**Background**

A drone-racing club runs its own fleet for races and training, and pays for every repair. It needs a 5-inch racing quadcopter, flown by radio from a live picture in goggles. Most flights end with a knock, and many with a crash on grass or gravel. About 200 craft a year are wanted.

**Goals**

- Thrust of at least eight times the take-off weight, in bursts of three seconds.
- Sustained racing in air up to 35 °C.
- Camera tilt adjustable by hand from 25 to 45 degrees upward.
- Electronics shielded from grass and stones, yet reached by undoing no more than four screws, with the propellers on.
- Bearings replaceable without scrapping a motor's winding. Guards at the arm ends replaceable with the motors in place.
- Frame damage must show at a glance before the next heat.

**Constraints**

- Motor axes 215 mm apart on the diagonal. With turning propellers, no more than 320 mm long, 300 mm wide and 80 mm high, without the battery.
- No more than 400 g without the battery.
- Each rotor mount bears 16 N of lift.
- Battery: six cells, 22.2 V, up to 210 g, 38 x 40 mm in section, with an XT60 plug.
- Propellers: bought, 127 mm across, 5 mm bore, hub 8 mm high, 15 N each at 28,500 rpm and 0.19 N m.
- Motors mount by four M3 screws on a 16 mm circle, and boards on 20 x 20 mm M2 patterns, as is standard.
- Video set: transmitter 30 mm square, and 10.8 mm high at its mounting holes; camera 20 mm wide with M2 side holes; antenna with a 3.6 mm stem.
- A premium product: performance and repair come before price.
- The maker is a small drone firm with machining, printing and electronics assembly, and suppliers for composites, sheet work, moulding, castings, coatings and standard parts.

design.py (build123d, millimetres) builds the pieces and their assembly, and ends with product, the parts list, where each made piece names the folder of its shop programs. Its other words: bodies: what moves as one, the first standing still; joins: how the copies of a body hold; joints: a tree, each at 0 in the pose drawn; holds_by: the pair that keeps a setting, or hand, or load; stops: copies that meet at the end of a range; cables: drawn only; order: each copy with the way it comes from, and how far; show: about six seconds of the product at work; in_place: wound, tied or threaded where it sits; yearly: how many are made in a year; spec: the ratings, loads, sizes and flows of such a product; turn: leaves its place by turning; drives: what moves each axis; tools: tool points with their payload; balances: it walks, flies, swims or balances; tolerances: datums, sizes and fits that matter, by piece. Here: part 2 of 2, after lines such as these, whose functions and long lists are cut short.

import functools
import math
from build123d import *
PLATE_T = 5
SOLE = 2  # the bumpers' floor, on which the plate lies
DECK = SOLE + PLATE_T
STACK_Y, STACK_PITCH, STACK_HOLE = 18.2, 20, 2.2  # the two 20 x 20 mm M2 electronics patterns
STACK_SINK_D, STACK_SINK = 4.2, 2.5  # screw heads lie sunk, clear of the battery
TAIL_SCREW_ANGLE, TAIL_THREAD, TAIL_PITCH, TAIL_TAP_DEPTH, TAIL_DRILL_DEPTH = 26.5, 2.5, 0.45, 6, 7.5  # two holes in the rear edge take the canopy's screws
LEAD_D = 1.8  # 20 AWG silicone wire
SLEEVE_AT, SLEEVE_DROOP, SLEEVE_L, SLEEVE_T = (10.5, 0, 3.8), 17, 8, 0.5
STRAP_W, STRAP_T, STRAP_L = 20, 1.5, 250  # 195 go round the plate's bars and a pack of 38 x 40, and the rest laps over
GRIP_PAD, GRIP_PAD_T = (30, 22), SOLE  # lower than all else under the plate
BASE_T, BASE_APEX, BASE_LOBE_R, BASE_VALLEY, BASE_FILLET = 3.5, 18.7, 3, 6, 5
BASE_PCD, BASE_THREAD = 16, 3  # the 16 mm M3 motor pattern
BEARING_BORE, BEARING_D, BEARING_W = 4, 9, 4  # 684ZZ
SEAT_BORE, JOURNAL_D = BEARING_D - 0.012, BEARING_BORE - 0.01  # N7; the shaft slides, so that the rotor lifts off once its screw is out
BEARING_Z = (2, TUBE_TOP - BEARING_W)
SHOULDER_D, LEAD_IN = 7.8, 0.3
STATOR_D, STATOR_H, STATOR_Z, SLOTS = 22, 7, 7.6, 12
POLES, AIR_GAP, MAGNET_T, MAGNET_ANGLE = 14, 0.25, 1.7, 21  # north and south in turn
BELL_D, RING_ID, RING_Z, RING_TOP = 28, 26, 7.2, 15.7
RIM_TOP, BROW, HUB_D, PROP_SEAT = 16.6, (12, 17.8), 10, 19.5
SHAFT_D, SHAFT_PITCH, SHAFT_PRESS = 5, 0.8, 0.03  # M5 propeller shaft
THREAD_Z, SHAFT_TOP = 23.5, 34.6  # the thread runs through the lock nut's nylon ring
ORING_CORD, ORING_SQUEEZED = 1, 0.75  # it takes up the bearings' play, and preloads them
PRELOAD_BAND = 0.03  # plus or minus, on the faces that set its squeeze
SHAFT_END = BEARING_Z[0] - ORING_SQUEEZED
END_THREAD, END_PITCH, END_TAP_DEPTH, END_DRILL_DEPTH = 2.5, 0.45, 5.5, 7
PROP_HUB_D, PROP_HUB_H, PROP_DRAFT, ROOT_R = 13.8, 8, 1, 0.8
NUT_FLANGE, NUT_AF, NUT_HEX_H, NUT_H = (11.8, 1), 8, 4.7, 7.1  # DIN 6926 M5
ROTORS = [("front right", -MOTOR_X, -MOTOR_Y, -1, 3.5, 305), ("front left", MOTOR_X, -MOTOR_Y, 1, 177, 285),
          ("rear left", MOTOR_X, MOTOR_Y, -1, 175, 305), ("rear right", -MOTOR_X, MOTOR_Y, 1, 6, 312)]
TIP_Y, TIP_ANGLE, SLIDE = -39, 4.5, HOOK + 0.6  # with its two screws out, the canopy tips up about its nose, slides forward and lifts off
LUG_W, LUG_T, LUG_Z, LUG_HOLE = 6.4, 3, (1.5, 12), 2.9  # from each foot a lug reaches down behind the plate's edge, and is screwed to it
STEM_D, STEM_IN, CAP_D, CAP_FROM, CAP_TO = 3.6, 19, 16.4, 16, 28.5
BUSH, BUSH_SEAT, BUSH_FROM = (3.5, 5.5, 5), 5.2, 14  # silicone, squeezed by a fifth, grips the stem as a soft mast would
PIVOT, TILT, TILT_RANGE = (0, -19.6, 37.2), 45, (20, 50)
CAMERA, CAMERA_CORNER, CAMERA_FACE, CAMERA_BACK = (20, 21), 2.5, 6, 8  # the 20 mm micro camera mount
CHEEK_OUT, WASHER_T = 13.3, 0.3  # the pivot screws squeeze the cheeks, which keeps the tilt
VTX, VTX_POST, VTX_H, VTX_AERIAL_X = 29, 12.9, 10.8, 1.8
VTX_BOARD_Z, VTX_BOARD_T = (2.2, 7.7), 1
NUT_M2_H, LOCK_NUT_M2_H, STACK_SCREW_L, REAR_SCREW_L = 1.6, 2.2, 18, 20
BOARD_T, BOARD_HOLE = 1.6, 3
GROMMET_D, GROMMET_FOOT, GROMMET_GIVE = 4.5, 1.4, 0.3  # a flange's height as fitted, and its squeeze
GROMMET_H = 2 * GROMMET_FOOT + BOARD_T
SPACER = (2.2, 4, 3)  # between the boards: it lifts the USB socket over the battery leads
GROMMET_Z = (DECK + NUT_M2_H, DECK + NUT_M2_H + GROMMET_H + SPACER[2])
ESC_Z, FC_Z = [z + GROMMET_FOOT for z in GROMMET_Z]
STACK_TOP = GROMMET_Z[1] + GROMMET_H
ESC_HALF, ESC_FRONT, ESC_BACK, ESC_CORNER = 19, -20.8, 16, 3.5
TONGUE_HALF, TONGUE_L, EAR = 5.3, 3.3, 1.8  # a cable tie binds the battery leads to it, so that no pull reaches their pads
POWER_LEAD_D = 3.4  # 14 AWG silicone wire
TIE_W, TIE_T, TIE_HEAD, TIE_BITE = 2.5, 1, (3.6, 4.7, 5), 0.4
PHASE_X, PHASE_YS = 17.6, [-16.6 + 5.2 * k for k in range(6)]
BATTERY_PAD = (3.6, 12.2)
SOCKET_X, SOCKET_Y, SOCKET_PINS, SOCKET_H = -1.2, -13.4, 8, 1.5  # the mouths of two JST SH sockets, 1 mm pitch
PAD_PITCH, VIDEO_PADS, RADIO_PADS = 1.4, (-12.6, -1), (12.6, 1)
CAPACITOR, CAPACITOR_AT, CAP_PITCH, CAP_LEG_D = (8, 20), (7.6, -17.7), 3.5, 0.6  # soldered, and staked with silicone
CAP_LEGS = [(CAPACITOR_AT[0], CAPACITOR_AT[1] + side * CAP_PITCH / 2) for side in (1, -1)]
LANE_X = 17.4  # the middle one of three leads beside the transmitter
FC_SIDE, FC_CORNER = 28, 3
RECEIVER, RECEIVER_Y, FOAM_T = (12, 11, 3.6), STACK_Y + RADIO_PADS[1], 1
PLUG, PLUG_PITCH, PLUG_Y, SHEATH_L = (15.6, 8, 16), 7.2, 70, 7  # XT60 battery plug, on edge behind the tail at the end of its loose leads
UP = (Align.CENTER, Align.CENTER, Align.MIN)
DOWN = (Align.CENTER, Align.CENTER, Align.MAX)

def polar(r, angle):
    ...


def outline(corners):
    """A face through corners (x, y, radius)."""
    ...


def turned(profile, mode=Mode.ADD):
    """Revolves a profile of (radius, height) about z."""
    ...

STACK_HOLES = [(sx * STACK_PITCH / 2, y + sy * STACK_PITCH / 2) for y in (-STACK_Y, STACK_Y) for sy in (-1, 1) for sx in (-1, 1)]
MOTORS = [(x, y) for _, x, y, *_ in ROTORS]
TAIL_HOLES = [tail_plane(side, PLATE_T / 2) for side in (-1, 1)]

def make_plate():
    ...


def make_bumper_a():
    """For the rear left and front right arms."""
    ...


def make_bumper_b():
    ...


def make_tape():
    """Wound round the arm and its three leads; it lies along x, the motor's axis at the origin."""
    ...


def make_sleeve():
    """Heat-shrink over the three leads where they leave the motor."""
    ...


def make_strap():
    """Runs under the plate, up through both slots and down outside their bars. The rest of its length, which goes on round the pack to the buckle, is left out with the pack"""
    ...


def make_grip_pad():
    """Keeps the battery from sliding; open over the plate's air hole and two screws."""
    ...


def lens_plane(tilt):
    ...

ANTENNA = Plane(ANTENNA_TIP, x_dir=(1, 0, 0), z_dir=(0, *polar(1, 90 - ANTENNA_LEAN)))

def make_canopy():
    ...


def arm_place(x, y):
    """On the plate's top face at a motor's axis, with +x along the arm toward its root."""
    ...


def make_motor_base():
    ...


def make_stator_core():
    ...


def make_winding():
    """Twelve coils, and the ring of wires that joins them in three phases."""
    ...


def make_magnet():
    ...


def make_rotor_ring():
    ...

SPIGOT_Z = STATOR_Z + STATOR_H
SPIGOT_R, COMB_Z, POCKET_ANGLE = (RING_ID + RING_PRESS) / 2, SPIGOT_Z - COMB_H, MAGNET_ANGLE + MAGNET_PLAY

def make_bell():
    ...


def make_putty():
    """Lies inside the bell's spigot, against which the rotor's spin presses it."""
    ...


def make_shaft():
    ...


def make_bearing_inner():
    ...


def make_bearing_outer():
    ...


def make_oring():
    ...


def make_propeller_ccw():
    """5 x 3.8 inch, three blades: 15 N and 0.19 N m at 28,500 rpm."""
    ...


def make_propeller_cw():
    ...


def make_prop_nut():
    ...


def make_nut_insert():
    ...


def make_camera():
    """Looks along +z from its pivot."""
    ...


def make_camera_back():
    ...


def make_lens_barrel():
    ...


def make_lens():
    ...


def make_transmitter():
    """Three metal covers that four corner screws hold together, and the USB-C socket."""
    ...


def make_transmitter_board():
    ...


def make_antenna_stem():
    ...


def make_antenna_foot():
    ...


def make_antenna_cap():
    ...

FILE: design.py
# ================================================================ flight electronics
def make_speed_controller():
    ear, end = ESC_BACK + TONGUE_L, ESC_BACK + TONGUE_L + EAR
    half = [(ESC_HALF, ESC_FRONT, 1), (ESC_HALF, ESC_BACK, ESC_CORNER), (TONGUE_HALF, ESC_BACK, 0.5), (TONGUE_HALF, ear, 0.5), (TONGUE_HALF + EAR, ear, 0.5), (TONGUE_HALF + EAR, end, 0.5)]
    with BuildPart() as board:
        with BuildSketch():
            add(outline(half + [(-x, y, r) for x, y, r in reversed(half)]))
            with GridLocations(STACK_PITCH, STACK_PITCH, 2, 2):
                Circle(BOARD_HOLE / 2, mode=Mode.SUBTRACT)
            with Locations(*CAP_LEGS):
                Circle(CAP_LEG_D / 2 + 0.1, mode=Mode.SUBTRACT)
        extrude(amount=BOARD_T)
    return board.part


def make_flight_controller():
    with BuildPart() as board:
        with BuildSketch():
            RectangleRounded(FC_SIDE, FC_SIDE, FC_CORNER)
            with GridLocations(STACK_PITCH, STACK_PITCH, 2, 2):
                Circle(BOARD_HOLE / 2, mode=Mode.SUBTRACT)
            with Locations(CAPACITOR_AT):  # it lifts off past the capacitor
                Circle(CAPACITOR[0] / 2 + 0.5, mode=Mode.SUBTRACT)
        extrude(amount=BOARD_T)
    return board.part


def make_grommet():
    r, neck, top, low, high = GROMMET_D / 2, BOARD_HOLE / 2, GROMMET_FOOT + BOARD_T, -GROMMET_GIVE, GROMMET_H + GROMMET_GIVE
    with BuildPart() as grommet:
        turned([(1, low), (r, low), (r, GROMMET_FOOT), (neck, GROMMET_FOOT), (neck, top), (r, top), (r, high - 0.3), (r - 0.3, high), (1, high)])
    return grommet.part


def make_capacitor():
    """Stands on the speed controller, its legs clipped under the board."""
    with BuildPart() as capacitor:
        Cylinder(CAPACITOR[0] / 2, CAPACITOR[1], align=UP)
        fillet(capacitor.edges().filter_by(GeomType.CIRCLE), 0.6)
        with GridLocations(0, CAP_PITCH, 1, 2):
            Cylinder(CAP_LEG_D / 2, BOARD_T + 0.8, align=DOWN)
    return capacitor.part


def make_cable_tie():
    """Drawn tight round the tongue and both battery leads, its tail cut off."""
    high = BOARD_T + POWER_LEAD_D - TIE_BITE
    with BuildPart() as tie:
        with BuildSketch(Plane.XZ):
            with Locations((0, high / 2)):
                RectangleRounded(2 * (TONGUE_HALF + TIE_T), high + 2 * TIE_T, TIE_T)
                Rectangle(2 * TONGUE_HALF, high, mode=Mode.SUBTRACT)
        extrude(amount=TIE_W / 2, both=True)
        with Locations((TONGUE_HALF + TIE_T / 2, 0, BOARD_T + 0.1)):
            Box(*TIE_HEAD, align=(Align.MIN, Align.CENTER, Align.MIN))
    return tie.part


def make_receiver():
    with BuildPart() as receiver:
        Box(*RECEIVER, align=UP)
        fillet(receiver.edges().filter_by(Axis.X), 1)
    return receiver.part


def make_foam_tape():
    with BuildPart() as foam:
        Box(RECEIVER[0] - 2, RECEIVER[1] - 1, FOAM_T, align=UP)
    return foam.part


def make_battery_plug():
    """XT60, its mouth toward +z. As on every XT60, the pin at the flat end is plus, and the one at the chamfered end minus."""
    with BuildPart() as plug:
        with BuildSketch() as shell:
            Rectangle(*PLUG[:2])
            chamfer(shell.vertices().group_by(Axis.X)[-1], 2.4)
        extrude(amount=PLUG[2])
        with BuildSketch(Plane.XY.offset(8.5)) as mouth:
            Rectangle(13.8, 6.2)
            chamfer(mouth.vertices().group_by(Axis.X)[-1], 1.9)
            with GridLocations(PLUG_PITCH, 0, 2, 1):
                Circle(1.75, mode=Mode.SUBTRACT)
        extrude(amount=8, mode=Mode.SUBTRACT)
    return plug.part


def make_plug_sheath():
    """Clips on the plug's back, over its two solder cups."""
    with BuildPart() as sheath:
        with BuildSketch():
            SlotOverall(PLUG[0] - 1, PLUG[1] - 1)
        extrude(amount=-SHEATH_L)
        chamfer(sheath.edges().group_by(Axis.Z)[0], 0.8)
        with Locations((0, 0, -SHEATH_L)), GridLocations(PLUG_PITCH, 0, 2, 1):
            Cylinder(POWER_LEAD_D / 2, 2, align=UP, mode=Mode.SUBTRACT)
    return sheath.part


# ================================================================ fasteners
def hex_socket(across, z):
    with BuildSketch(Plane.XY.offset(z), mode=Mode.PRIVATE) as socket:
        RegularPolygon(across / 2, 6, major_radius=False)
    extrude(socket.sketch, amount=3, mode=Mode.SUBTRACT)


def make_cap_screw(length):
    """ISO 4762 M2."""
    with BuildPart() as screw:
        turned([(0, -length), (0.76, -length), (1, 0.24 - length), (1, 0), (1.9, 0), (1.9, 1.8), (1.75, 2), (0, 2)])
        hex_socket(1.5, 0.9)
    return screw.part


def make_button_screw(d, length, head, high, key):
    """ISO 7380."""
    with BuildPart() as screw:
        with BuildSketch(Plane.XZ):
            with BuildLine():
                Polyline((0.39 * d, high), (0, high), (0, -length), (0.38 * d, -length), (d / 2, 0.12 * d - length), (d / 2, 0), (head / 2, 0), (head / 2, 0.15 * high))
                RadiusArc((head / 2, 0.15 * high), (0.39 * d, high), -0.6 * head)
            make_face()
        revolve(axis=Axis.Z)
        hex_socket(key, 0.4 * high)
    return screw.part


def make_nut():
    """ISO 4032 M2."""
    with BuildPart() as nut:
        with BuildSketch():
            RegularPolygon(2, 6, major_radius=False)
        extrude(amount=NUT_M2_H)
        turned([(1, 0), (2, 0), (2.4, 0.3), (2.4, NUT_M2_H - 0.3), (2, NUT_M2_H), (1, NUT_M2_H)], Mode.INTERSECT)
    return nut.part


def make_lock_nut():
    """ISO 10511 M2."""
    with BuildPart() as nut:
        add(make_nut())
        turned([(1, NUT_M2_H), (1.9, NUT_M2_H), (1.9, LOCK_NUT_M2_H - 0.3), (1.6, LOCK_NUT_M2_H), (1, LOCK_NUT_M2_H)])
    return nut.part


def make_ring(bore, outside, high, align=UP):
    """Washers, spacers and the antenna's bush."""
    with BuildPart() as ring:
        Cylinder(outside / 2, high, align=align)
        Hole(bore / 2)
    return ring.part


FLIP = Rot(180, 0, 0)
SLEEVE_PLACE = Location(SLEEVE_AT, (0, SLEEVE_DROOP, 0))
PLUG_PLACE = Plane((0, PLUG_Y, PLUG[0] / 2), x_dir=(0, 0, 1), z_dir=(0, 1, 0)).location

if __name__ == "__main__":
    stators = [Pos(x, y, DECK) for x, y in MOTORS]
    bells = [Pos(x, y, DECK) * Rot(0, 0, spoke) for _, x, y, _, _, spoke in ROTORS]
    props = [Pos(x, y, DECK + PROP_SEAT) * Rot(0, 0, angle) for _, x, y, _, angle, _ in ROTORS]
    pads = [Pos(x, y, 0) * Rot(0, 0, 180 * (y < 0)) for x, y in MOTORS]
    arms = [arm_place(x, y) for x, y in MOTORS]
    camera, video = lens_plane(TILT).location, Pos(0, -STACK_Y, DECK + NUT_M2_H)
    cheeks = [Plane(PIVOT, z_dir=(side, 0, 0)).offset(CHEEK_OUT).location for side in (-1, 1)]
    bumper_a, bumper_b, tape, sleeve, grip_pad = make_bumper_a(), make_bumper_b(), make_tape(), make_sleeve(), make_grip_pad()
    base, core, winding, outer, inner = make_motor_base(), make_stator_core(), make_winding(), make_bearing_outer(), make_bearing_inner()
    bell, ring, magnet, shaft, oring = make_bell(), make_rotor_ring(), make_magnet(), make_shaft(), make_oring()
    prop_cw, prop_ccw, prop_nut, nylon = make_propeller_cw(), make_propeller_ccw(), make_prop_nut(), make_nut_insert()
    motor_screw, shaft_screw, shaft_washer = make_button_screw(3, 8, 5.7, 1.65, 2), make_button_screw(2.5, 5, 4.7, 1.4, 1.5), make_ring(2.7, 6, 0.5)
    stack_screw, camera_screw, camera_washer, nut = make_cap_screw(STACK_SCREW_L), make_cap_screw(6), make_ring(2.2, 5, WASHER_T), make_nut()
    rear_screw, canopy_screw, lock_nut, bush = make_cap_screw(REAR_SCREW_L), make_button_screw(TAIL_THREAD, 8, 4.7, 1.4, 1.5), make_lock_nut(), make_ring(*BUSH, DOWN)
    spacer, grommet, video_board, putty = make_ring(*SPACER), make_grommet(), make_transmitter_board(), make_putty()
    assembly = Compound(children=[
        Pos(0, 0, SOLE) * make_plate(),  # Plate-1
        Location() * make_canopy(),  # Canopy-1
        *[place * bumper_a for place in pads[0::2]],  # Bumper A
        *[place * bumper_b for place in pads[1::2]],  # Bumper B
        *[place * tape for place in arms],  # Arm tape
        *[place * SLEEVE_PLACE * sleeve for place in arms],  # Lead sleeve
        Pos(0, 0, SOLE) * make_strap(),  # Battery strap-1
        *[Rot(0, 0, angle) * Pos(0, STACK_Y, SOLE - GRIP_PAD_T) * grip_pad for angle in (180, 0)],  # Battery pad
        *[place * base for place in stators],  # Motor base
        *[place * core for place in stators],  # Stator core
        *[place * winding for place in stators],  # Stator winding
        *[place * Pos(0, 0, z) * outer for place in stators for z in BEARING_Z],  # Bearing outer ring
        *[place * Pos(0, 0, z) * inner for place in stators for z in BEARING_Z],  # Bearing inner ring
        *[place * Pos(*polar(BASE_PCD / 2, 90 * k), -PLATE_T) * FLIP * motor_screw for place in stators for k in range(4)],  # Motor screw
        *[place * bell for place in bells],  # Bell
        *[place * ring for place in bells],  # Rotor ring
        *[place * Rot(0, 0, 360 * k / POLES) * magnet for place in bells for k in range(POLES)],  # Magnet
        *[place * putty for place in bells],  # Balancing putty
        *[place * shaft for place in bells],  # Shaft
        *[place * Pos(0, 0, SHAFT_END + ORING_SQUEEZED / 2) * oring for place in bells],  # Shaft O-ring
        *[place * Pos(0, 0, SHAFT_END) * FLIP * shaft_washer for place in bells],  # Shaft washer
        *[place * Pos(0, 0, SHAFT_END - 0.5) * FLIP * shaft_screw for place in bells],  # Shaft screw
        *[place * prop_cw for place in props[0::2]],  # Propeller CW
        *[place * prop_ccw for place in props[1::2]],  # Propeller CCW
        *[place * Pos(0, 0, PROP_HUB_H) * prop_nut for place in props],  # Propeller nut
        *[place * Pos(0, 0, PROP_HUB_H) * nylon for place in props],  # Nut insert
        *[Pos(x, y, SOLE + STACK_SINK) * FLIP * stack_screw for x, y in STACK_HOLES[:4]],  # Stack screw
        *[Pos(x, y, SOLE + STACK_SINK) * FLIP * rear_screw for x, y in STACK_HOLES[4:]],  # Rear stack screw
        *[Pos(x, y, DECK) * nut for x, y in STACK_HOLES],  # Stack nut
        *[Pos(x, y, GROMMET_Z[0] + GROMMET_H) * spacer for x, y in STACK_HOLES[4:]],  # Stack spacer
        *[Pos(x, y, DECK + NUT_M2_H + VTX_H) * lock_nut for x, y in STACK_HOLES[:4]],  # Stack lock nut
        *[Pos(x, y, STACK_TOP) * lock_nut for x, y in STACK_HOLES[4:]],  # Stack lock nut
        *[Pos(0, 0, SOLE) * hole.offset(LUG_T).location * canopy_screw for hole in TAIL_HOLES],  # Canopy screw
        video * make_transmitter(),  # Video transmitter-1
        *[video * Pos(0, 0, z) * video_board for z in VTX_BOARD_Z],  # Transmitter board
        camera * make_camera(),  # Camera-1
        camera * make_camera_back(),  # Camera back-1
        camera * make_lens_barrel(),  # Lens barrel-1
        camera * make_lens(),  # Lens-1
        *[place * camera_washer for place in cheeks],  # Camera washer
        *[place * Pos(0, 0, WASHER_T) * camera_screw for place in cheeks],  # Camera screw
        ANTENNA.offset(-BUSH_FROM).location * bush,  # Antenna bush-1
        ANTENNA.location * make_antenna_stem(),  # Antenna stem-1
        ANTENNA.location * make_antenna_foot(),  # Antenna foot-1
        ANTENNA.location * make_antenna_cap(),  # Antenna cap-1
        Pos(0, STACK_Y, ESC_Z) * make_speed_controller(),  # Speed controller-1
        Pos(0, STACK_Y, FC_Z) * make_flight_controller(),  # Flight controller-1
        *[Pos(x, y, z) * grommet for z in GROMMET_Z for x, y in STACK_HOLES[4:]],  # Grommet
        Pos(CAPACITOR_AT[0], STACK_Y + CAPACITOR_AT[1], ESC_Z + BOARD_T) * make_capacitor(),  # Capacitor-1
        Pos(0, STACK_Y + ESC_BACK + TONGUE_L / 2, ESC_Z) * make_cable_tie(),  # Cable tie-1
        Pos(0, RECEIVER_Y, FC_Z + BOARD_T) * make_foam_tape(),  # Foam tape-1
        Pos(0, RECEIVER_Y, FC_Z + BOARD_T + FOAM_T) * make_receiver(),  # Receiver-1
        PLUG_PLACE * make_battery_plug(),  # Battery plug-1
        PLUG_PLACE * make_plug_sheath(),  # Plug sheath-1
    ])


def copies(name, first, last=None):
    return [f"{name}-{k}" for k in range(first, (last or first) + 1)]


def share(name, n, each):
    """The copies of a piece that belong to motor n."""
    return copies(name, (n - 1) * each + 1, n * each)


def propeller(n):
    return f"Propeller {'CW' if n % 2 else 'CCW'}-{(n + 1) // 2}"


def bumper(n):
    return f"Bumper {'A' if n % 2 else 'B'}-{(n + 1) // 2}"


def thread(male, d, pitch, start, end):
    return {"male": male, "d": d, "pitch": pitch, "from": list(start), "to": list(end)}


def step(names, way=(0, 0, 1), travel=30):
    return {"put": [names] if isinstance(names, str) else names, "from": list(way), "travel": travel}


BELOW = (0, 0, -1)
FOUR = range(1, 5)


def motor_steps(n):
    lower, upper = [[f"Bearing outer ring-{k}", f"Bearing inner ring-{k}"] for k in (2 * n - 1, 2 * n)]
    # the cured rotor is spun on a balancing machine, and trimmed with putty to grade G6.3
    balance = {"put": [f"Balancing putty-{n}"], "path": [[*polar(-3, ROTORS[n - 1][-1]), 0], [0, 0, -30]]}
    return [{"group": f"rotor {n}", "steps": [{"put": [f"Bell-{n}"]}, step(f"Shaft-{n}", BELOW), step(f"Rotor ring-{n}", BELOW), step(share("Magnet", n, POLES), BELOW), balance]},
            {"group": f"motor {n}", "steps": [{"put": [f"Motor base-{n}"]}, step(lower, BELOW), step(upper), step([f"Stator core-{n}", f"Stator winding-{n}"]), step(f"@rotor {n}"),
                                              step(f"Shaft O-ring-{n}", BELOW), step(f"Shaft washer-{n}", BELOW), step(f"Shaft screw-{n}", BELOW)]},
            step(f"@motor {n}"), step(share("Motor screw", n, 4), BELOW)]


def cable(d, finish, way):
    """A way is a list of (point, direction), on the frame unless a body comes third."""
    return {"d": d, "finish": finish, "through": [[*(body or ["frame"]), list(point), list(Vector(toward).normalized())] for point, toward, *body in way]}


def beside(way, shift):
    """The way of a wire that lies flat beside another, to its left."""
    return [(Vector(point) + Vector(0, 0, 1).cross(Vector(toward)).normalized() * shift, toward) for point, toward in way]


def motor_lead(x, y, k):
    """Lead k of a motor, counted from the craft's middle. All end on top of the speed controller, beside the flight controller, where an iron reaches them."""
    arm, sleeve, low = Plane(arm_place(abs(x), y)), Plane(arm_place(abs(x), y) * SLEEVE_PLACE), DECK + LEAD_D / 2
    way = [(sleeve.from_local_coords((along, 0, 0)), sleeve.x_dir) for along in (-2.6, SLEEVE_L)]
    way += [(arm.from_local_coords((along, 0, LEAD_D / 2)), arm.x_dir) for along in (24, 63)]
    way = beside(way, math.copysign(LEAD_D, y) * (k - 1))
    top = ESC_Z + BOARD_T + LEAD_D / 2
    if y < 0:
        lane, pad = LANE_X + (k - 1) * LEAD_D, STACK_Y + PHASE_YS[k]
        way += [((lane, -29.5, low), (0, 1, 0)), ((lane, -24, low), (0, 1, 0))]
        way += [((PHASE_X + min(k, 1) * LEAD_D, -11 if k == 2 else -4, top + (k == 2) * LEAD_D), (0, 1, 0))]
        way += [((PHASE_X + LEAD_D, pad - 5.6, top + (k == 2) * LEAD_D), (0, 1, 0))] * (k > 0)
        way += [((PHASE_X, pad, top), (-0.7 * (k > 0), 1, -0.7 * (k == 2)))]
    else:
        lane, pad = PHASE_X + k * LEAD_D, STACK_Y + PHASE_YS[5 - k]
        way += [((lane + 0.3, STACK_Y + ESC_BACK - 1.5 * (k + 1), top + 0.2), (-0.2, -1, 0.1))]
        way += [((lane, pad + 4.5, top), (-0.1, -1, 0))] * (k > 0)
        way += [((PHASE_X, pad, top), (-0.6 * k, -1, 0))]
    flip = math.copysign(1, x)
    return cable(LEAD_D, "black rubber", [[(flip * u, v, w) for u, v, w in pair] for pair in way])


def battery_lead(side, finish):
    """From its pad through the tie, then loose to the plug: plus to the lower pin, at the plug's flat end, and minus to the upper, at its chamfered end."""
    x, z, pin = side * BATTERY_PAD[0], ESC_Z + BOARD_T + POWER_LEAD_D / 2, (PLUG[0] - side * PLUG_PITCH) / 2
    way = [(x, STACK_Y + BATTERY_PAD[1], z), (x, STACK_Y + ESC_BACK + TONGUE_L + EAR, z), (0, PLUG_Y - SHEATH_L, pin), (0, PLUG_Y - SHEATH_L + 2, pin)]
    return cable(POWER_LEAD_D, finish, [(point, (0, 1, 0)) for point in way])


FC_TOP = FC_Z + BOARD_T
HARNESS_R = (FC_Z - ESC_Z) / 2
HARNESS = [((SOCKET_X, STACK_Y + SOCKET_Y, ESC_Z + BOARD_T + SOCKET_H), (0, -1, 0)), ((SOCKET_X, STACK_Y + SOCKET_Y - HARNESS_R, FC_TOP + SOCKET_H - HARNESS_R), (0, 0, 1)),
           ((SOCKET_X, STACK_Y + SOCKET_Y, FC_TOP + SOCKET_H), (0, 1, 0))]
# The antenna's lead has two spare turns and the camera's cable, 110 long, a loop behind the camera: both are plugged in while the canopy lies beside the plate.
COIL_R, COIL_Y, COIL_TOP, COIL_DROP = 5.8, 16, 29, 0.55
AERIAL_LEAD = [(ANTENNA.from_local_coords((0, 0, -STEM_IN)), -ANTENNA.z_dir),
               *[(Vector(VTX_AERIAL_X - COIL_R, COIL_Y, COIL_TOP - k * COIL_DROP) + Vector(*polar(COIL_R, -90 * k)), (*polar(1, -90 * (k + 1)), -0.05 if k else -0.4)) for k in range(9)],
               ((VTX_AERIAL_X, 3, 22.8), (0, -1, -0.5)), ((VTX_AERIAL_X, -3.9, 18.6), (0, -1, -0.1))]
CAMERA_LEAD = [(lens_plane(TILT).from_local_coords((0, 0, -CAMERA_BACK)), -lens_plane(TILT).z_dir, "camera"), ((-4, -7.5, 27.5), (-0.8, 0.6, -0.1)), ((-12, 1, 29.5), (-0.2, 1, 0.3)),
               ((-8, 11, 33), (0.9, 0.5, 0.2)), ((6, 12, 34), (1, -0.3, 0)), ((15, 0, 31), (0.1, -1, -0.4)), ((14.5, -16, 24.5), (-0.1, -1, -0.1)), ((7, -25, 24), (-0.7, -0.7, -0.1)),
               ((3.5, -35, 18.5), (0, -0.2, -1)), ((3.5, -STACK_Y - VTX_POST, 14), (0, 1, -0.2))]
VIDEO_LOOM = [((*at, FC_TOP + 0.4 - drop), (*toward, 0)) for at, toward, drop in (
    ((VIDEO_PADS[0], STACK_Y + VIDEO_PADS[1]), (-1, 0), 0), ((-17.4, 12.4), (0, -1), 0), ((-17.4, 5.3), (0, -1), 0.6), ((-12.6, 0), (1, 0), 1.2), ((-8.8, -0.4), (1, 0), 1.5),
    ((-4, -4.3), (0, -1), 1.7))]
RADIO_LOOM = [((RECEIVER[0] / 2, RECEIVER_Y, FC_TOP + FOAM_T + 1), (1, 0, 0)), ((RADIO_PADS[0], RECEIVER_Y, FC_TOP + 0.4), (1, 0, 0))]
LOOM_COLOURS = ("red rubber", "black rubber", "black rubber", "black rubber")  # supply, ground, transmit, receive

# Rails. Battery, 22.2 V (25.2 V full), 33 A for good and 144 A for three seconds: XT60 plug and two 14 AWG leads to the speed controller, with the capacitor and a 26 V surge diode across them.
#   This rail has no fuse yet, and the red lead must get one before release: the flight controller only warns the pilot of a low pack and of too much current.
#   9 V, 0.1 A: step-down converter on the speed controller, for its four gate drivers.  3.3 V, 0.1 A: regulator on the speed controller, for its four processors.
#   Battery, 0.6 A behind a 1 A fuse: eight-wire harness to the flight controller's two converters, which bear 36 V.
#   9 V, 0.9 A: current-limited step-down converter on the flight controller, and on by the video loom to the transmitter (8 W), which feeds the camera through its coaxial cable.
#   5 V, 0.6 A: step-down converter on the flight controller, for the receiver (radio loom).  3.3 V, 0.3 A: regulator on the flight controller, for processor and gyro.
# Motors. Each has three 40 V half bridges on the speed controller (15 A for good, 36 A at peak) and three 20 AWG leads, by which it is also braked and its back EMF is read.
#   The switches have 1.8 milliohm: hot, all four drives lose 5 W in them at 15 A and 30 W at 36 A. The air from the nose vents passes between the boards and leaves by the flanks.
# Sensors. The gyro and the battery's voltage divider are on the flight controller; the current shunt is on the speed controller, and reports through the harness.
# Service. The flight controller's USB socket has a TVS array on its data lines and its 5 V. Socket and converter each feed the 5 V rail through a diode, so that USB can't reach the battery's rail.
# Stop. Disarming by radio, or loss of the link, stops all four throttle signals in the harness; pulling the XT60 plug cuts everything.
cables = [
    *[motor_lead(x, y, k) for x, y in MOTORS for k in range(3)],
    battery_lead(1, "red rubber"), battery_lead(-1, "black rubber"),
    *[cable(0.8, LOOM_COLOURS[min(k, 3)], [(Vector(point) + Vector(k - (SOCKET_PINS - 1) / 2, 0, 0), toward) for point, toward in HARNESS]) for k in range(SOCKET_PINS)],
    *[cable(0.8, colour, beside(loom, (k - 1.5) * PAD_PITCH)) for loom in (VIDEO_LOOM, RADIO_LOOM) for k, colour in enumerate(LOOM_COLOURS)],
    cable(1.5, "black rubber", CAMERA_LEAD),
    cable(1.2, "black rubber", AERIAL_LEAD),
]

VIDEO = "digital video transmitter 5.8 GHz, 20 x 20 mm, 7.4 to 26.4 V, 8 W"
CAMERA_UNIT = "digital FPV camera 20 mm, 720p"
AERIAL = "antenna 5.8 GHz LHCP, 150 mm, with U.FL plug"
STATOR = "wound brushless motor stator 2207, 12 slots, 1750 KV, 25.2 V 36 A, with three leads"
LOCK_NUT = "flanged nylon-insert lock nut M5, sizes of DIN 6926"
AIRSCREW = "racing propeller 5 x 3.8 inch, three blades, bore 5 mm"
XT60 = "XT60 plug with sheath, male, 60 A"
RED = "#e8382c plastic"
THREAD_LOCKED = [*[(name, f"Motor base-{n}") for n in FOUR for name in share("Motor screw", n, 4)], *[(f"Shaft screw-{n}", f"Shaft-{n}") for n in FOUR],
                 *[(name, "Camera-1") for name in copies("Camera screw", 1, 2)], *[(name, "Plate-1") for name in copies("Canopy screw", 1, 2)]]

product = {
    "name": "HD 215, 5-inch FPV racing quadcopter",
    "yearly": 200,
    "pieces": {
        "Plate": {"folder": "plate", "material": "aluminium 7075-T6", "finish": "black anodised",
                  "threads": [thread(False, TAIL_THREAD, TAIL_PITCH, hole.origin, hole.offset(-TAIL_TAP_DEPTH).origin) for hole in TAIL_HOLES]},
        "Canopy": {"folder": "canopy", "material": "PA12", "finish": RED},
        "Bumper A": {"folder": "bumper_a", "material": "PA12", "finish": RED},

        "Bumper B": {"folder": "bumper_b", "material": "PA12", "finish": RED},
        "Motor base": {"folder": "motor_base", "material": "aluminium 7075-T6", "finish": "black anodised",
                       "threads": [thread(False, BASE_THREAD, 0.5, (*polar(BASE_PCD / 2, 90 * k), 0), (*polar(BASE_PCD / 2, 90 * k), BASE_T)) for k in range(4)]},
        "Bell": {"folder": "bell", "material": "aluminium 7075-T6", "finish": "red anodised"},
        "Rotor ring": {"folder": "rotor_ring", "material": "free-cutting steel 11SMnPb30", "finish": "blackened steel"},
        "Shaft": {"folder": "shaft", "material": "stainless steel 420", "finish": "stainless steel",
                  "threads": [thread(True, SHAFT_D, SHAFT_PITCH, (0, 0, THREAD_Z), (0, 0, SHAFT_TOP)), thread(False, END_THREAD, END_PITCH, (0, 0, SHAFT_END), (0, 0, SHAFT_END + END_TAP_DEPTH))]},
        "Speed controller": {"folder": "speed_controller", "material": "FR4", "finish": "black plastic"},
        "Flight controller": {"folder": "flight_controller", "material": "FR4", "finish": "black plastic"},
        "Battery pad": {"folder": "battery_pad", "material": "rubber EPDM", "finish": "grey rubber"},
        "Propeller CW": {"bought": f"{AIRSCREW}, clockwise", "material": "PC", "finish": "#f5503f plastic", "grams": 4},
        "Propeller CCW": {"bought": f"{AIRSCREW}, anticlockwise", "material": "PC", "finish": "#f5503f plastic", "grams": 4},
        "Stator core": {"bought": STATOR, "material": "electrical steel M270-35A", "finish": "#26302a paint", "grams": 7.5},
        "Stator winding": {"bought": STATOR, "material": "copper", "finish": "copper", "grams": 8.5},
        "Magnet": {"bought": "arc magnet NdFeB N52H, 7 x 4.4 x 1.7", "material": "NdFeB", "finish": "nickel", "grams": 0.4},
        "Balancing putty": {"bought": "epoxy balancing putty", "material": "resin", "finish": "#2f62b5 plastic", "grams": 0.01},
        "Bearing outer ring": {"bought": "BEARING 684"},
        "Bearing inner ring": {"bought": "BEARING 684"},
        "Shaft O-ring": {"bought": "ORING 4x1", "material": "rubber NBR"},
        "Shaft washer": {"bought": "ISO7089 M2.5"},
        "Shaft screw": {"bought": "ISO7380 M2.5x5", "finish": "blackened steel"},
        "Motor screw": {"bought": "ISO7380 M3x8", "finish": "blackened steel"},
        "Propeller nut": {"bought": LOCK_NUT, "material": "aluminium 7075", "finish": "black anodised", "grams": 0.8, "threads": [thread(False, SHAFT_D, SHAFT_PITCH, (0, 0, 0), (0, 0, NUT_H - 1.9))]},
        "Nut insert": {"bought": LOCK_NUT, "material": "PA6", "finish": "#b4bfcc plastic", "grams": 0.02},
        "Stack screw": {"bought": f"ISO4762 M2x{STACK_SCREW_L}"},
        "Rear stack screw": {"bought": f"socket cap screw M2 x {REAR_SCREW_L}, threaded up to the head", "material": "steel", "finish": "blackened steel", "grams": 0.5,
                             "threads": [thread(True, 2, 0.4, (0, 0, 0), (0, 0, -REAR_SCREW_L))]},
        "Stack spacer": {"bought": "round spacer M2 x 3, bore 2.2, outside 4, nylon", "material": "PA6", "finish": "black plastic", "grams": 0.03},
        "Stack nut": {"bought": "ISO4032 M2", "finish": "blackened steel"},
        "Stack lock nut": {"bought": "ISO10511 M2", "finish": "blackened steel"},
        "Canopy screw": {"bought": "ISO7380 M2.5x8", "finish": "blackened steel"},
        "Camera washer": {"bought": "ISO7089 M2"},
        "Camera screw": {"bought": "ISO4762 M2x6", "finish": "blackened steel"},
        "Grommet": {"bought": "silicone stack grommet M2, 5 high, for a 3 mm hole", "material": "silicone", "finish": "black rubber", "grams": 0.1},
        "Video transmitter": {"bought": VIDEO, "material": "aluminium", "finish": "aluminium", "grams": 13},
        "Transmitter board": {"bought": VIDEO, "material": "FR4", "finish": "#5d5a43 plastic", "grams": 3},
        "Camera": {"bought": CAMERA_UNIT, "material": "aluminium", "finish": "#d9dadc paint", "grams": 5.5,
                   "threads": [thread(False, 2, 0.4, (s * CAMERA[0] / 2, y, 0), (s * (CAMERA[0] / 2 - 3.5), y, 0)) for s in (-1, 1) for y in (0, -5)]},
        "Camera back": {"bought": CAMERA_UNIT, "material": "ABS", "finish": "black plastic", "grams": 1},
        "Lens barrel": {"bought": CAMERA_UNIT, "material": "aluminium", "finish": "#303336 paint", "grams": 2},
        "Lens": {"bought": CAMERA_UNIT, "material": "glass", "finish": "#06080c paint", "grams": 0.3},
        "Antenna stem": {"bought": AERIAL, "material": "coaxial cable", "finish": "black plastic", "grams": 1.2},
        "Antenna foot": {"bought": AERIAL, "material": "PC", "finish": "#4c4f50 plastic", "grams": 0.8},
        "Antenna cap": {"bought": AERIAL, "material": "PC", "finish": "#8b8f8c plastic", "grams": 1.5},
        "Antenna bush": {"bought": "silicone tube 3.5 x 5.5, cut 5 long", "material": "silicone", "finish": "black rubber", "grams": 0.1},
        "Capacitor": {"bought": "electrolytic capacitor 390 uF 35 V, low ESR, 8 x 20", "material": "aluminium", "finish": "#1d2a44 plastic", "grams": 1.7},
        "Cable tie": {"bought": "nylon ratchet tie 2.5 mm, 80 N, round a flat bundle", "material": "PA6", "finish": "black plastic", "grams": 0.2},
        "Receiver": {"bought": "radio receiver 2.4 GHz with ceramic antenna, 5 V 0.1 A, in heat-shrink", "material": "FR4", "finish": "black plastic", "grams": 1.5},
        "Foam tape": {"bought": "double-sided foam tape 1 mm", "material": "foam", "finish": "grey rubber", "grams": 0.05},
        "Battery plug": {"bought": XT60, "material": "PA6", "finish": "#e8b90f plastic", "grams": 3.5},
        "Plug sheath": {"bought": XT60, "material": "PA6", "finish": "#5a5c5e plastic", "grams": 0.4},
        "Battery strap": {"bought": f"hook-and-loop strap {STRAP_W} x {STRAP_L} with buckle, rubber faced", "material": "fabric", "finish": "black fabric", "grams": 6},
        "Arm tape": {"bought": "cloth tape 19 mm", "material": "fabric", "finish": "#38393b fabric", "grams": 0.3},
        "Lead sleeve": {"bought": "heat-shrink sleeve 6 mm", "material": "rubber", "finish": "black rubber", "grams": 0.1},
    },
    # the pressed seats are drawn at the middle of their bands
    "tolerances": {
        "Rotor ring": {"features": [{"at": [RING_ID / 2, 0, SPIGOT_Z], "size": "JS7"}]},
        "Bell": {"features": [{"at": [SPIGOT_R, 0, (SPIGOT_Z + RING_TOP) / 2], "size": "js7"}]},
        "Motor base": {"features": [*[{"at": [SEAT_BORE / 2, 0, z + BEARING_W / 2], "size": "JS7"} for z in BEARING_Z],
                                    *[{"at": [(SHOULDER_D + SEAT_BORE) / 4, 0, z], "place": PRELOAD_BAND} for z in (BEARING_Z[0] + BEARING_W, BEARING_Z[1])]]},
        "Shaft": {"features": [{"at": [(END_THREAD + JOURNAL_D) / 4, 0, SHAFT_END], "place": PRELOAD_BAND}]},
    },
    "bodies": {
        "frame": ["Plate-1"],
        **{f"{ROTORS[n - 1][0]} rotor": [*[f"{name}-{n}" for name in ("Bell", "Rotor ring", "Balancing putty", "Shaft", "Shaft O-ring", "Shaft washer", "Shaft screw", "Propeller nut", "Nut insert")],
                                         propeller(n), *share("Magnet", n, POLES), *share("Bearing inner ring", n, 2)] for n in FOUR},
        "camera": ["Camera-1", "Camera back-1", "Lens barrel-1", "Lens-1", *copies("Camera screw", 1, 2), *copies("Camera washer", 1, 2)],
    },
    "joins": [
        *[join for n in FOUR for join in (
            [bumper(n), "Plate-1", "snap"], [f"Stator core-{n}", f"Motor base-{n}", "glue"], [f"Shaft-{n}", f"Bell-{n}", "press"], [f"Rotor ring-{n}", f"Bell-{n}", "press"],
            *[[name, f"Rotor ring-{n}", "glue"] for name in share("Magnet", n, POLES)], [f"Balancing putty-{n}", f"Bell-{n}", "glue"],
            *[[name, f"Motor base-{n}", "press"] for name in share("Bearing outer ring", n, 2)])],
        *[[screw, part, "glue"] for screw, part in THREAD_LOCKED],  # thread lock, which a key breaks
        *[[name, "Plate-1", "glue"] for name in [*copies("Arm tape", 1, 4), *copies("Battery pad", 1, 2)]],  # self-adhesive, and peels off
        ["Antenna bush-1", "Canopy-1", "press"], ["Antenna stem-1", "Antenna bush-1", "press"],
        ["Capacitor-1", "Speed controller-1", "solder"], ["Capacitor-1", "Speed controller-1", "glue"], ["Cable tie-1", "Speed controller-1", "tie"],
        ["Foam tape-1", "Flight controller-1", "glue"], ["Receiver-1", "Foam tape-1", "glue"],
    ],
    "joints": [
        *[{"name": name, "type": "hinge", "on": "frame", "moves": f"{name} rotor", "at": [x, y, DECK + STATOR_Z], "axis": [0, 0, sense]} for name, x, y, sense, *_ in ROTORS],
        {"name": "camera tilt", "type": "hinge", "on": "frame", "moves": "camera", "at": list(PIVOT), "axis": [-1, 0, 0], "range": [t - TILT for t in TILT_RANGE],
         "holds_by": ["Camera-1", "Canopy-1"]},
    ],
    "stops": [{"joint": "camera tilt", "at": t - TILT, "between": ["Lens barrel-1", "Canopy-1"]} for t in TILT_RANGE],
    # 1750 KV gives 5.5 mN m an ampere: 15 A for good, 36 A at peak, and 28,500 rpm under the propeller's load on six cells
    "drives": [{"joint": ROTORS[n - 1][0], "by": [f"Stator core-{n}", f"Rotor ring-{n}"], "rated": 0.08, "peak": 0.19, "speed": 171000} for n in FOUR],
    "tools": [{"on": "Battery strap-1", "at": [0, 0, 0], "payload_kg": 0.21}],  # it has no tool: its load is the pilot's six-cell 1300 mAh pack
    "balances": True,  # it flies
    "cables": cables,
    "order": [
        {"put": ["Plate-1"]},
        step([bumper(n) for n in FOUR], BELOW, 10),
        *[s for n in FOUR for s in motor_steps(n)],
        step(copies("Lead sleeve", 1, 4)),  # slid along the leads and shrunk
        {"put": copies("Arm tape", 1, 4), "in_place": "wound"},
        step([*copies("Stack screw", 1, 4), *copies("Rear stack screw", 1, 4)], BELOW),
        step(copies("Stack nut", 1, 8)),  # drawn tight now, while a spanner has room: all eight posts stand fast in the plate
        step(["Video transmitter-1", *copies("Transmitter board", 1, 2)]),
        step(copies("Stack lock nut", 1, 4)),
        {"group": "flight controller", "steps": [{"put": ["Flight controller-1"]}, step(copies("Grommet", 5, 8)), step("Foam tape-1"), step("Receiver-1")]},
        {"group": "speed controller", "steps": [{"put": ["Speed controller-1"]}, step(copies("Grommet", 1, 4)), step("Capacitor-1"), {"put": ["Cable tie-1"], "in_place": "tied"}]},
        step("@speed controller"),
        step(["Battery plug-1", "Plug sheath-1"], (0, 1, 0)),  # comes with the speed controller, on its two leads
        step(copies("Stack spacer", 1, 4)),  # after the twelve motor leads are soldered on
        step("@flight controller"),
        step(copies("Stack lock nut", 5, 8)),
        {"put": ["Battery strap-1"], "in_place": "threaded"},  # strap and pads come when no key has to reach the posts' heads any more
        step(copies("Battery pad", 1, 2), BELOW),
        {"group": "canopy", "steps": [
            {"put": ["Canopy-1"]}, {"put": ["Antenna bush-1"], "path": [list(ANTENNA.z_dir * -12), [0, 0, -45]]},
            {"put": ["Camera-1", "Camera back-1", "Lens barrel-1", "Lens-1"], "path": [[0, *polar(18, -TILT)], [0, 0, -45]]},
            *[step(f"Camera {name}-{k}", (side, 0, 0), 15) for k, side in ((1, -1), (2, 1)) for name in ("washer", "screw")],
            step(["Antenna stem-1", "Antenna foot-1", "Antenna cap-1"], tuple(ANTENNA.z_dir))]},
        {"put": ["@canopy"], "turn": {"at": [0, TIP_Y, DECK], "axis": [1, 0, 0], "angle": TIP_ANGLE}, "path": [[0, -SLIDE, 0], [0, 0, 45]]},
        *[step(name, tuple(hole.z_dir), 15) for name, hole in zip(copies("Canopy screw", 1, 2), TAIL_HOLES)],
        step([propeller(n) for n in FOUR]),
        *[step([f"Propeller nut-{n}", f"Nut insert-{n}"]) for n in FOUR],
    ],
    "show": [
        {"move": {"camera tilt": TILT_RANGE[0] - TILT}, "seconds": 0.8},
        {"move": {"camera tilt": 0}, "seconds": 0.7},
        {"move": {name: 360 for name, *_ in ROTORS}, "seconds": 1.5},
        {"move": {name: 3240 for name, *_ in ROTORS}, "seconds": 3, "steady": True},
    ],
    "spec": {"grams": 315, "volts": 22.2, "mates": [["Plate-1", "holes 20"], ["Motor base-1", "PCD 16"], ["Shaft-1", "M5"]],
             "loads": [{"on": propeller(n), "newtons": 16, "way": [0, 0, 1], "at": [*MOTORS[n - 1], DECK + PROP_SEAT]} for n in FOUR]},
}
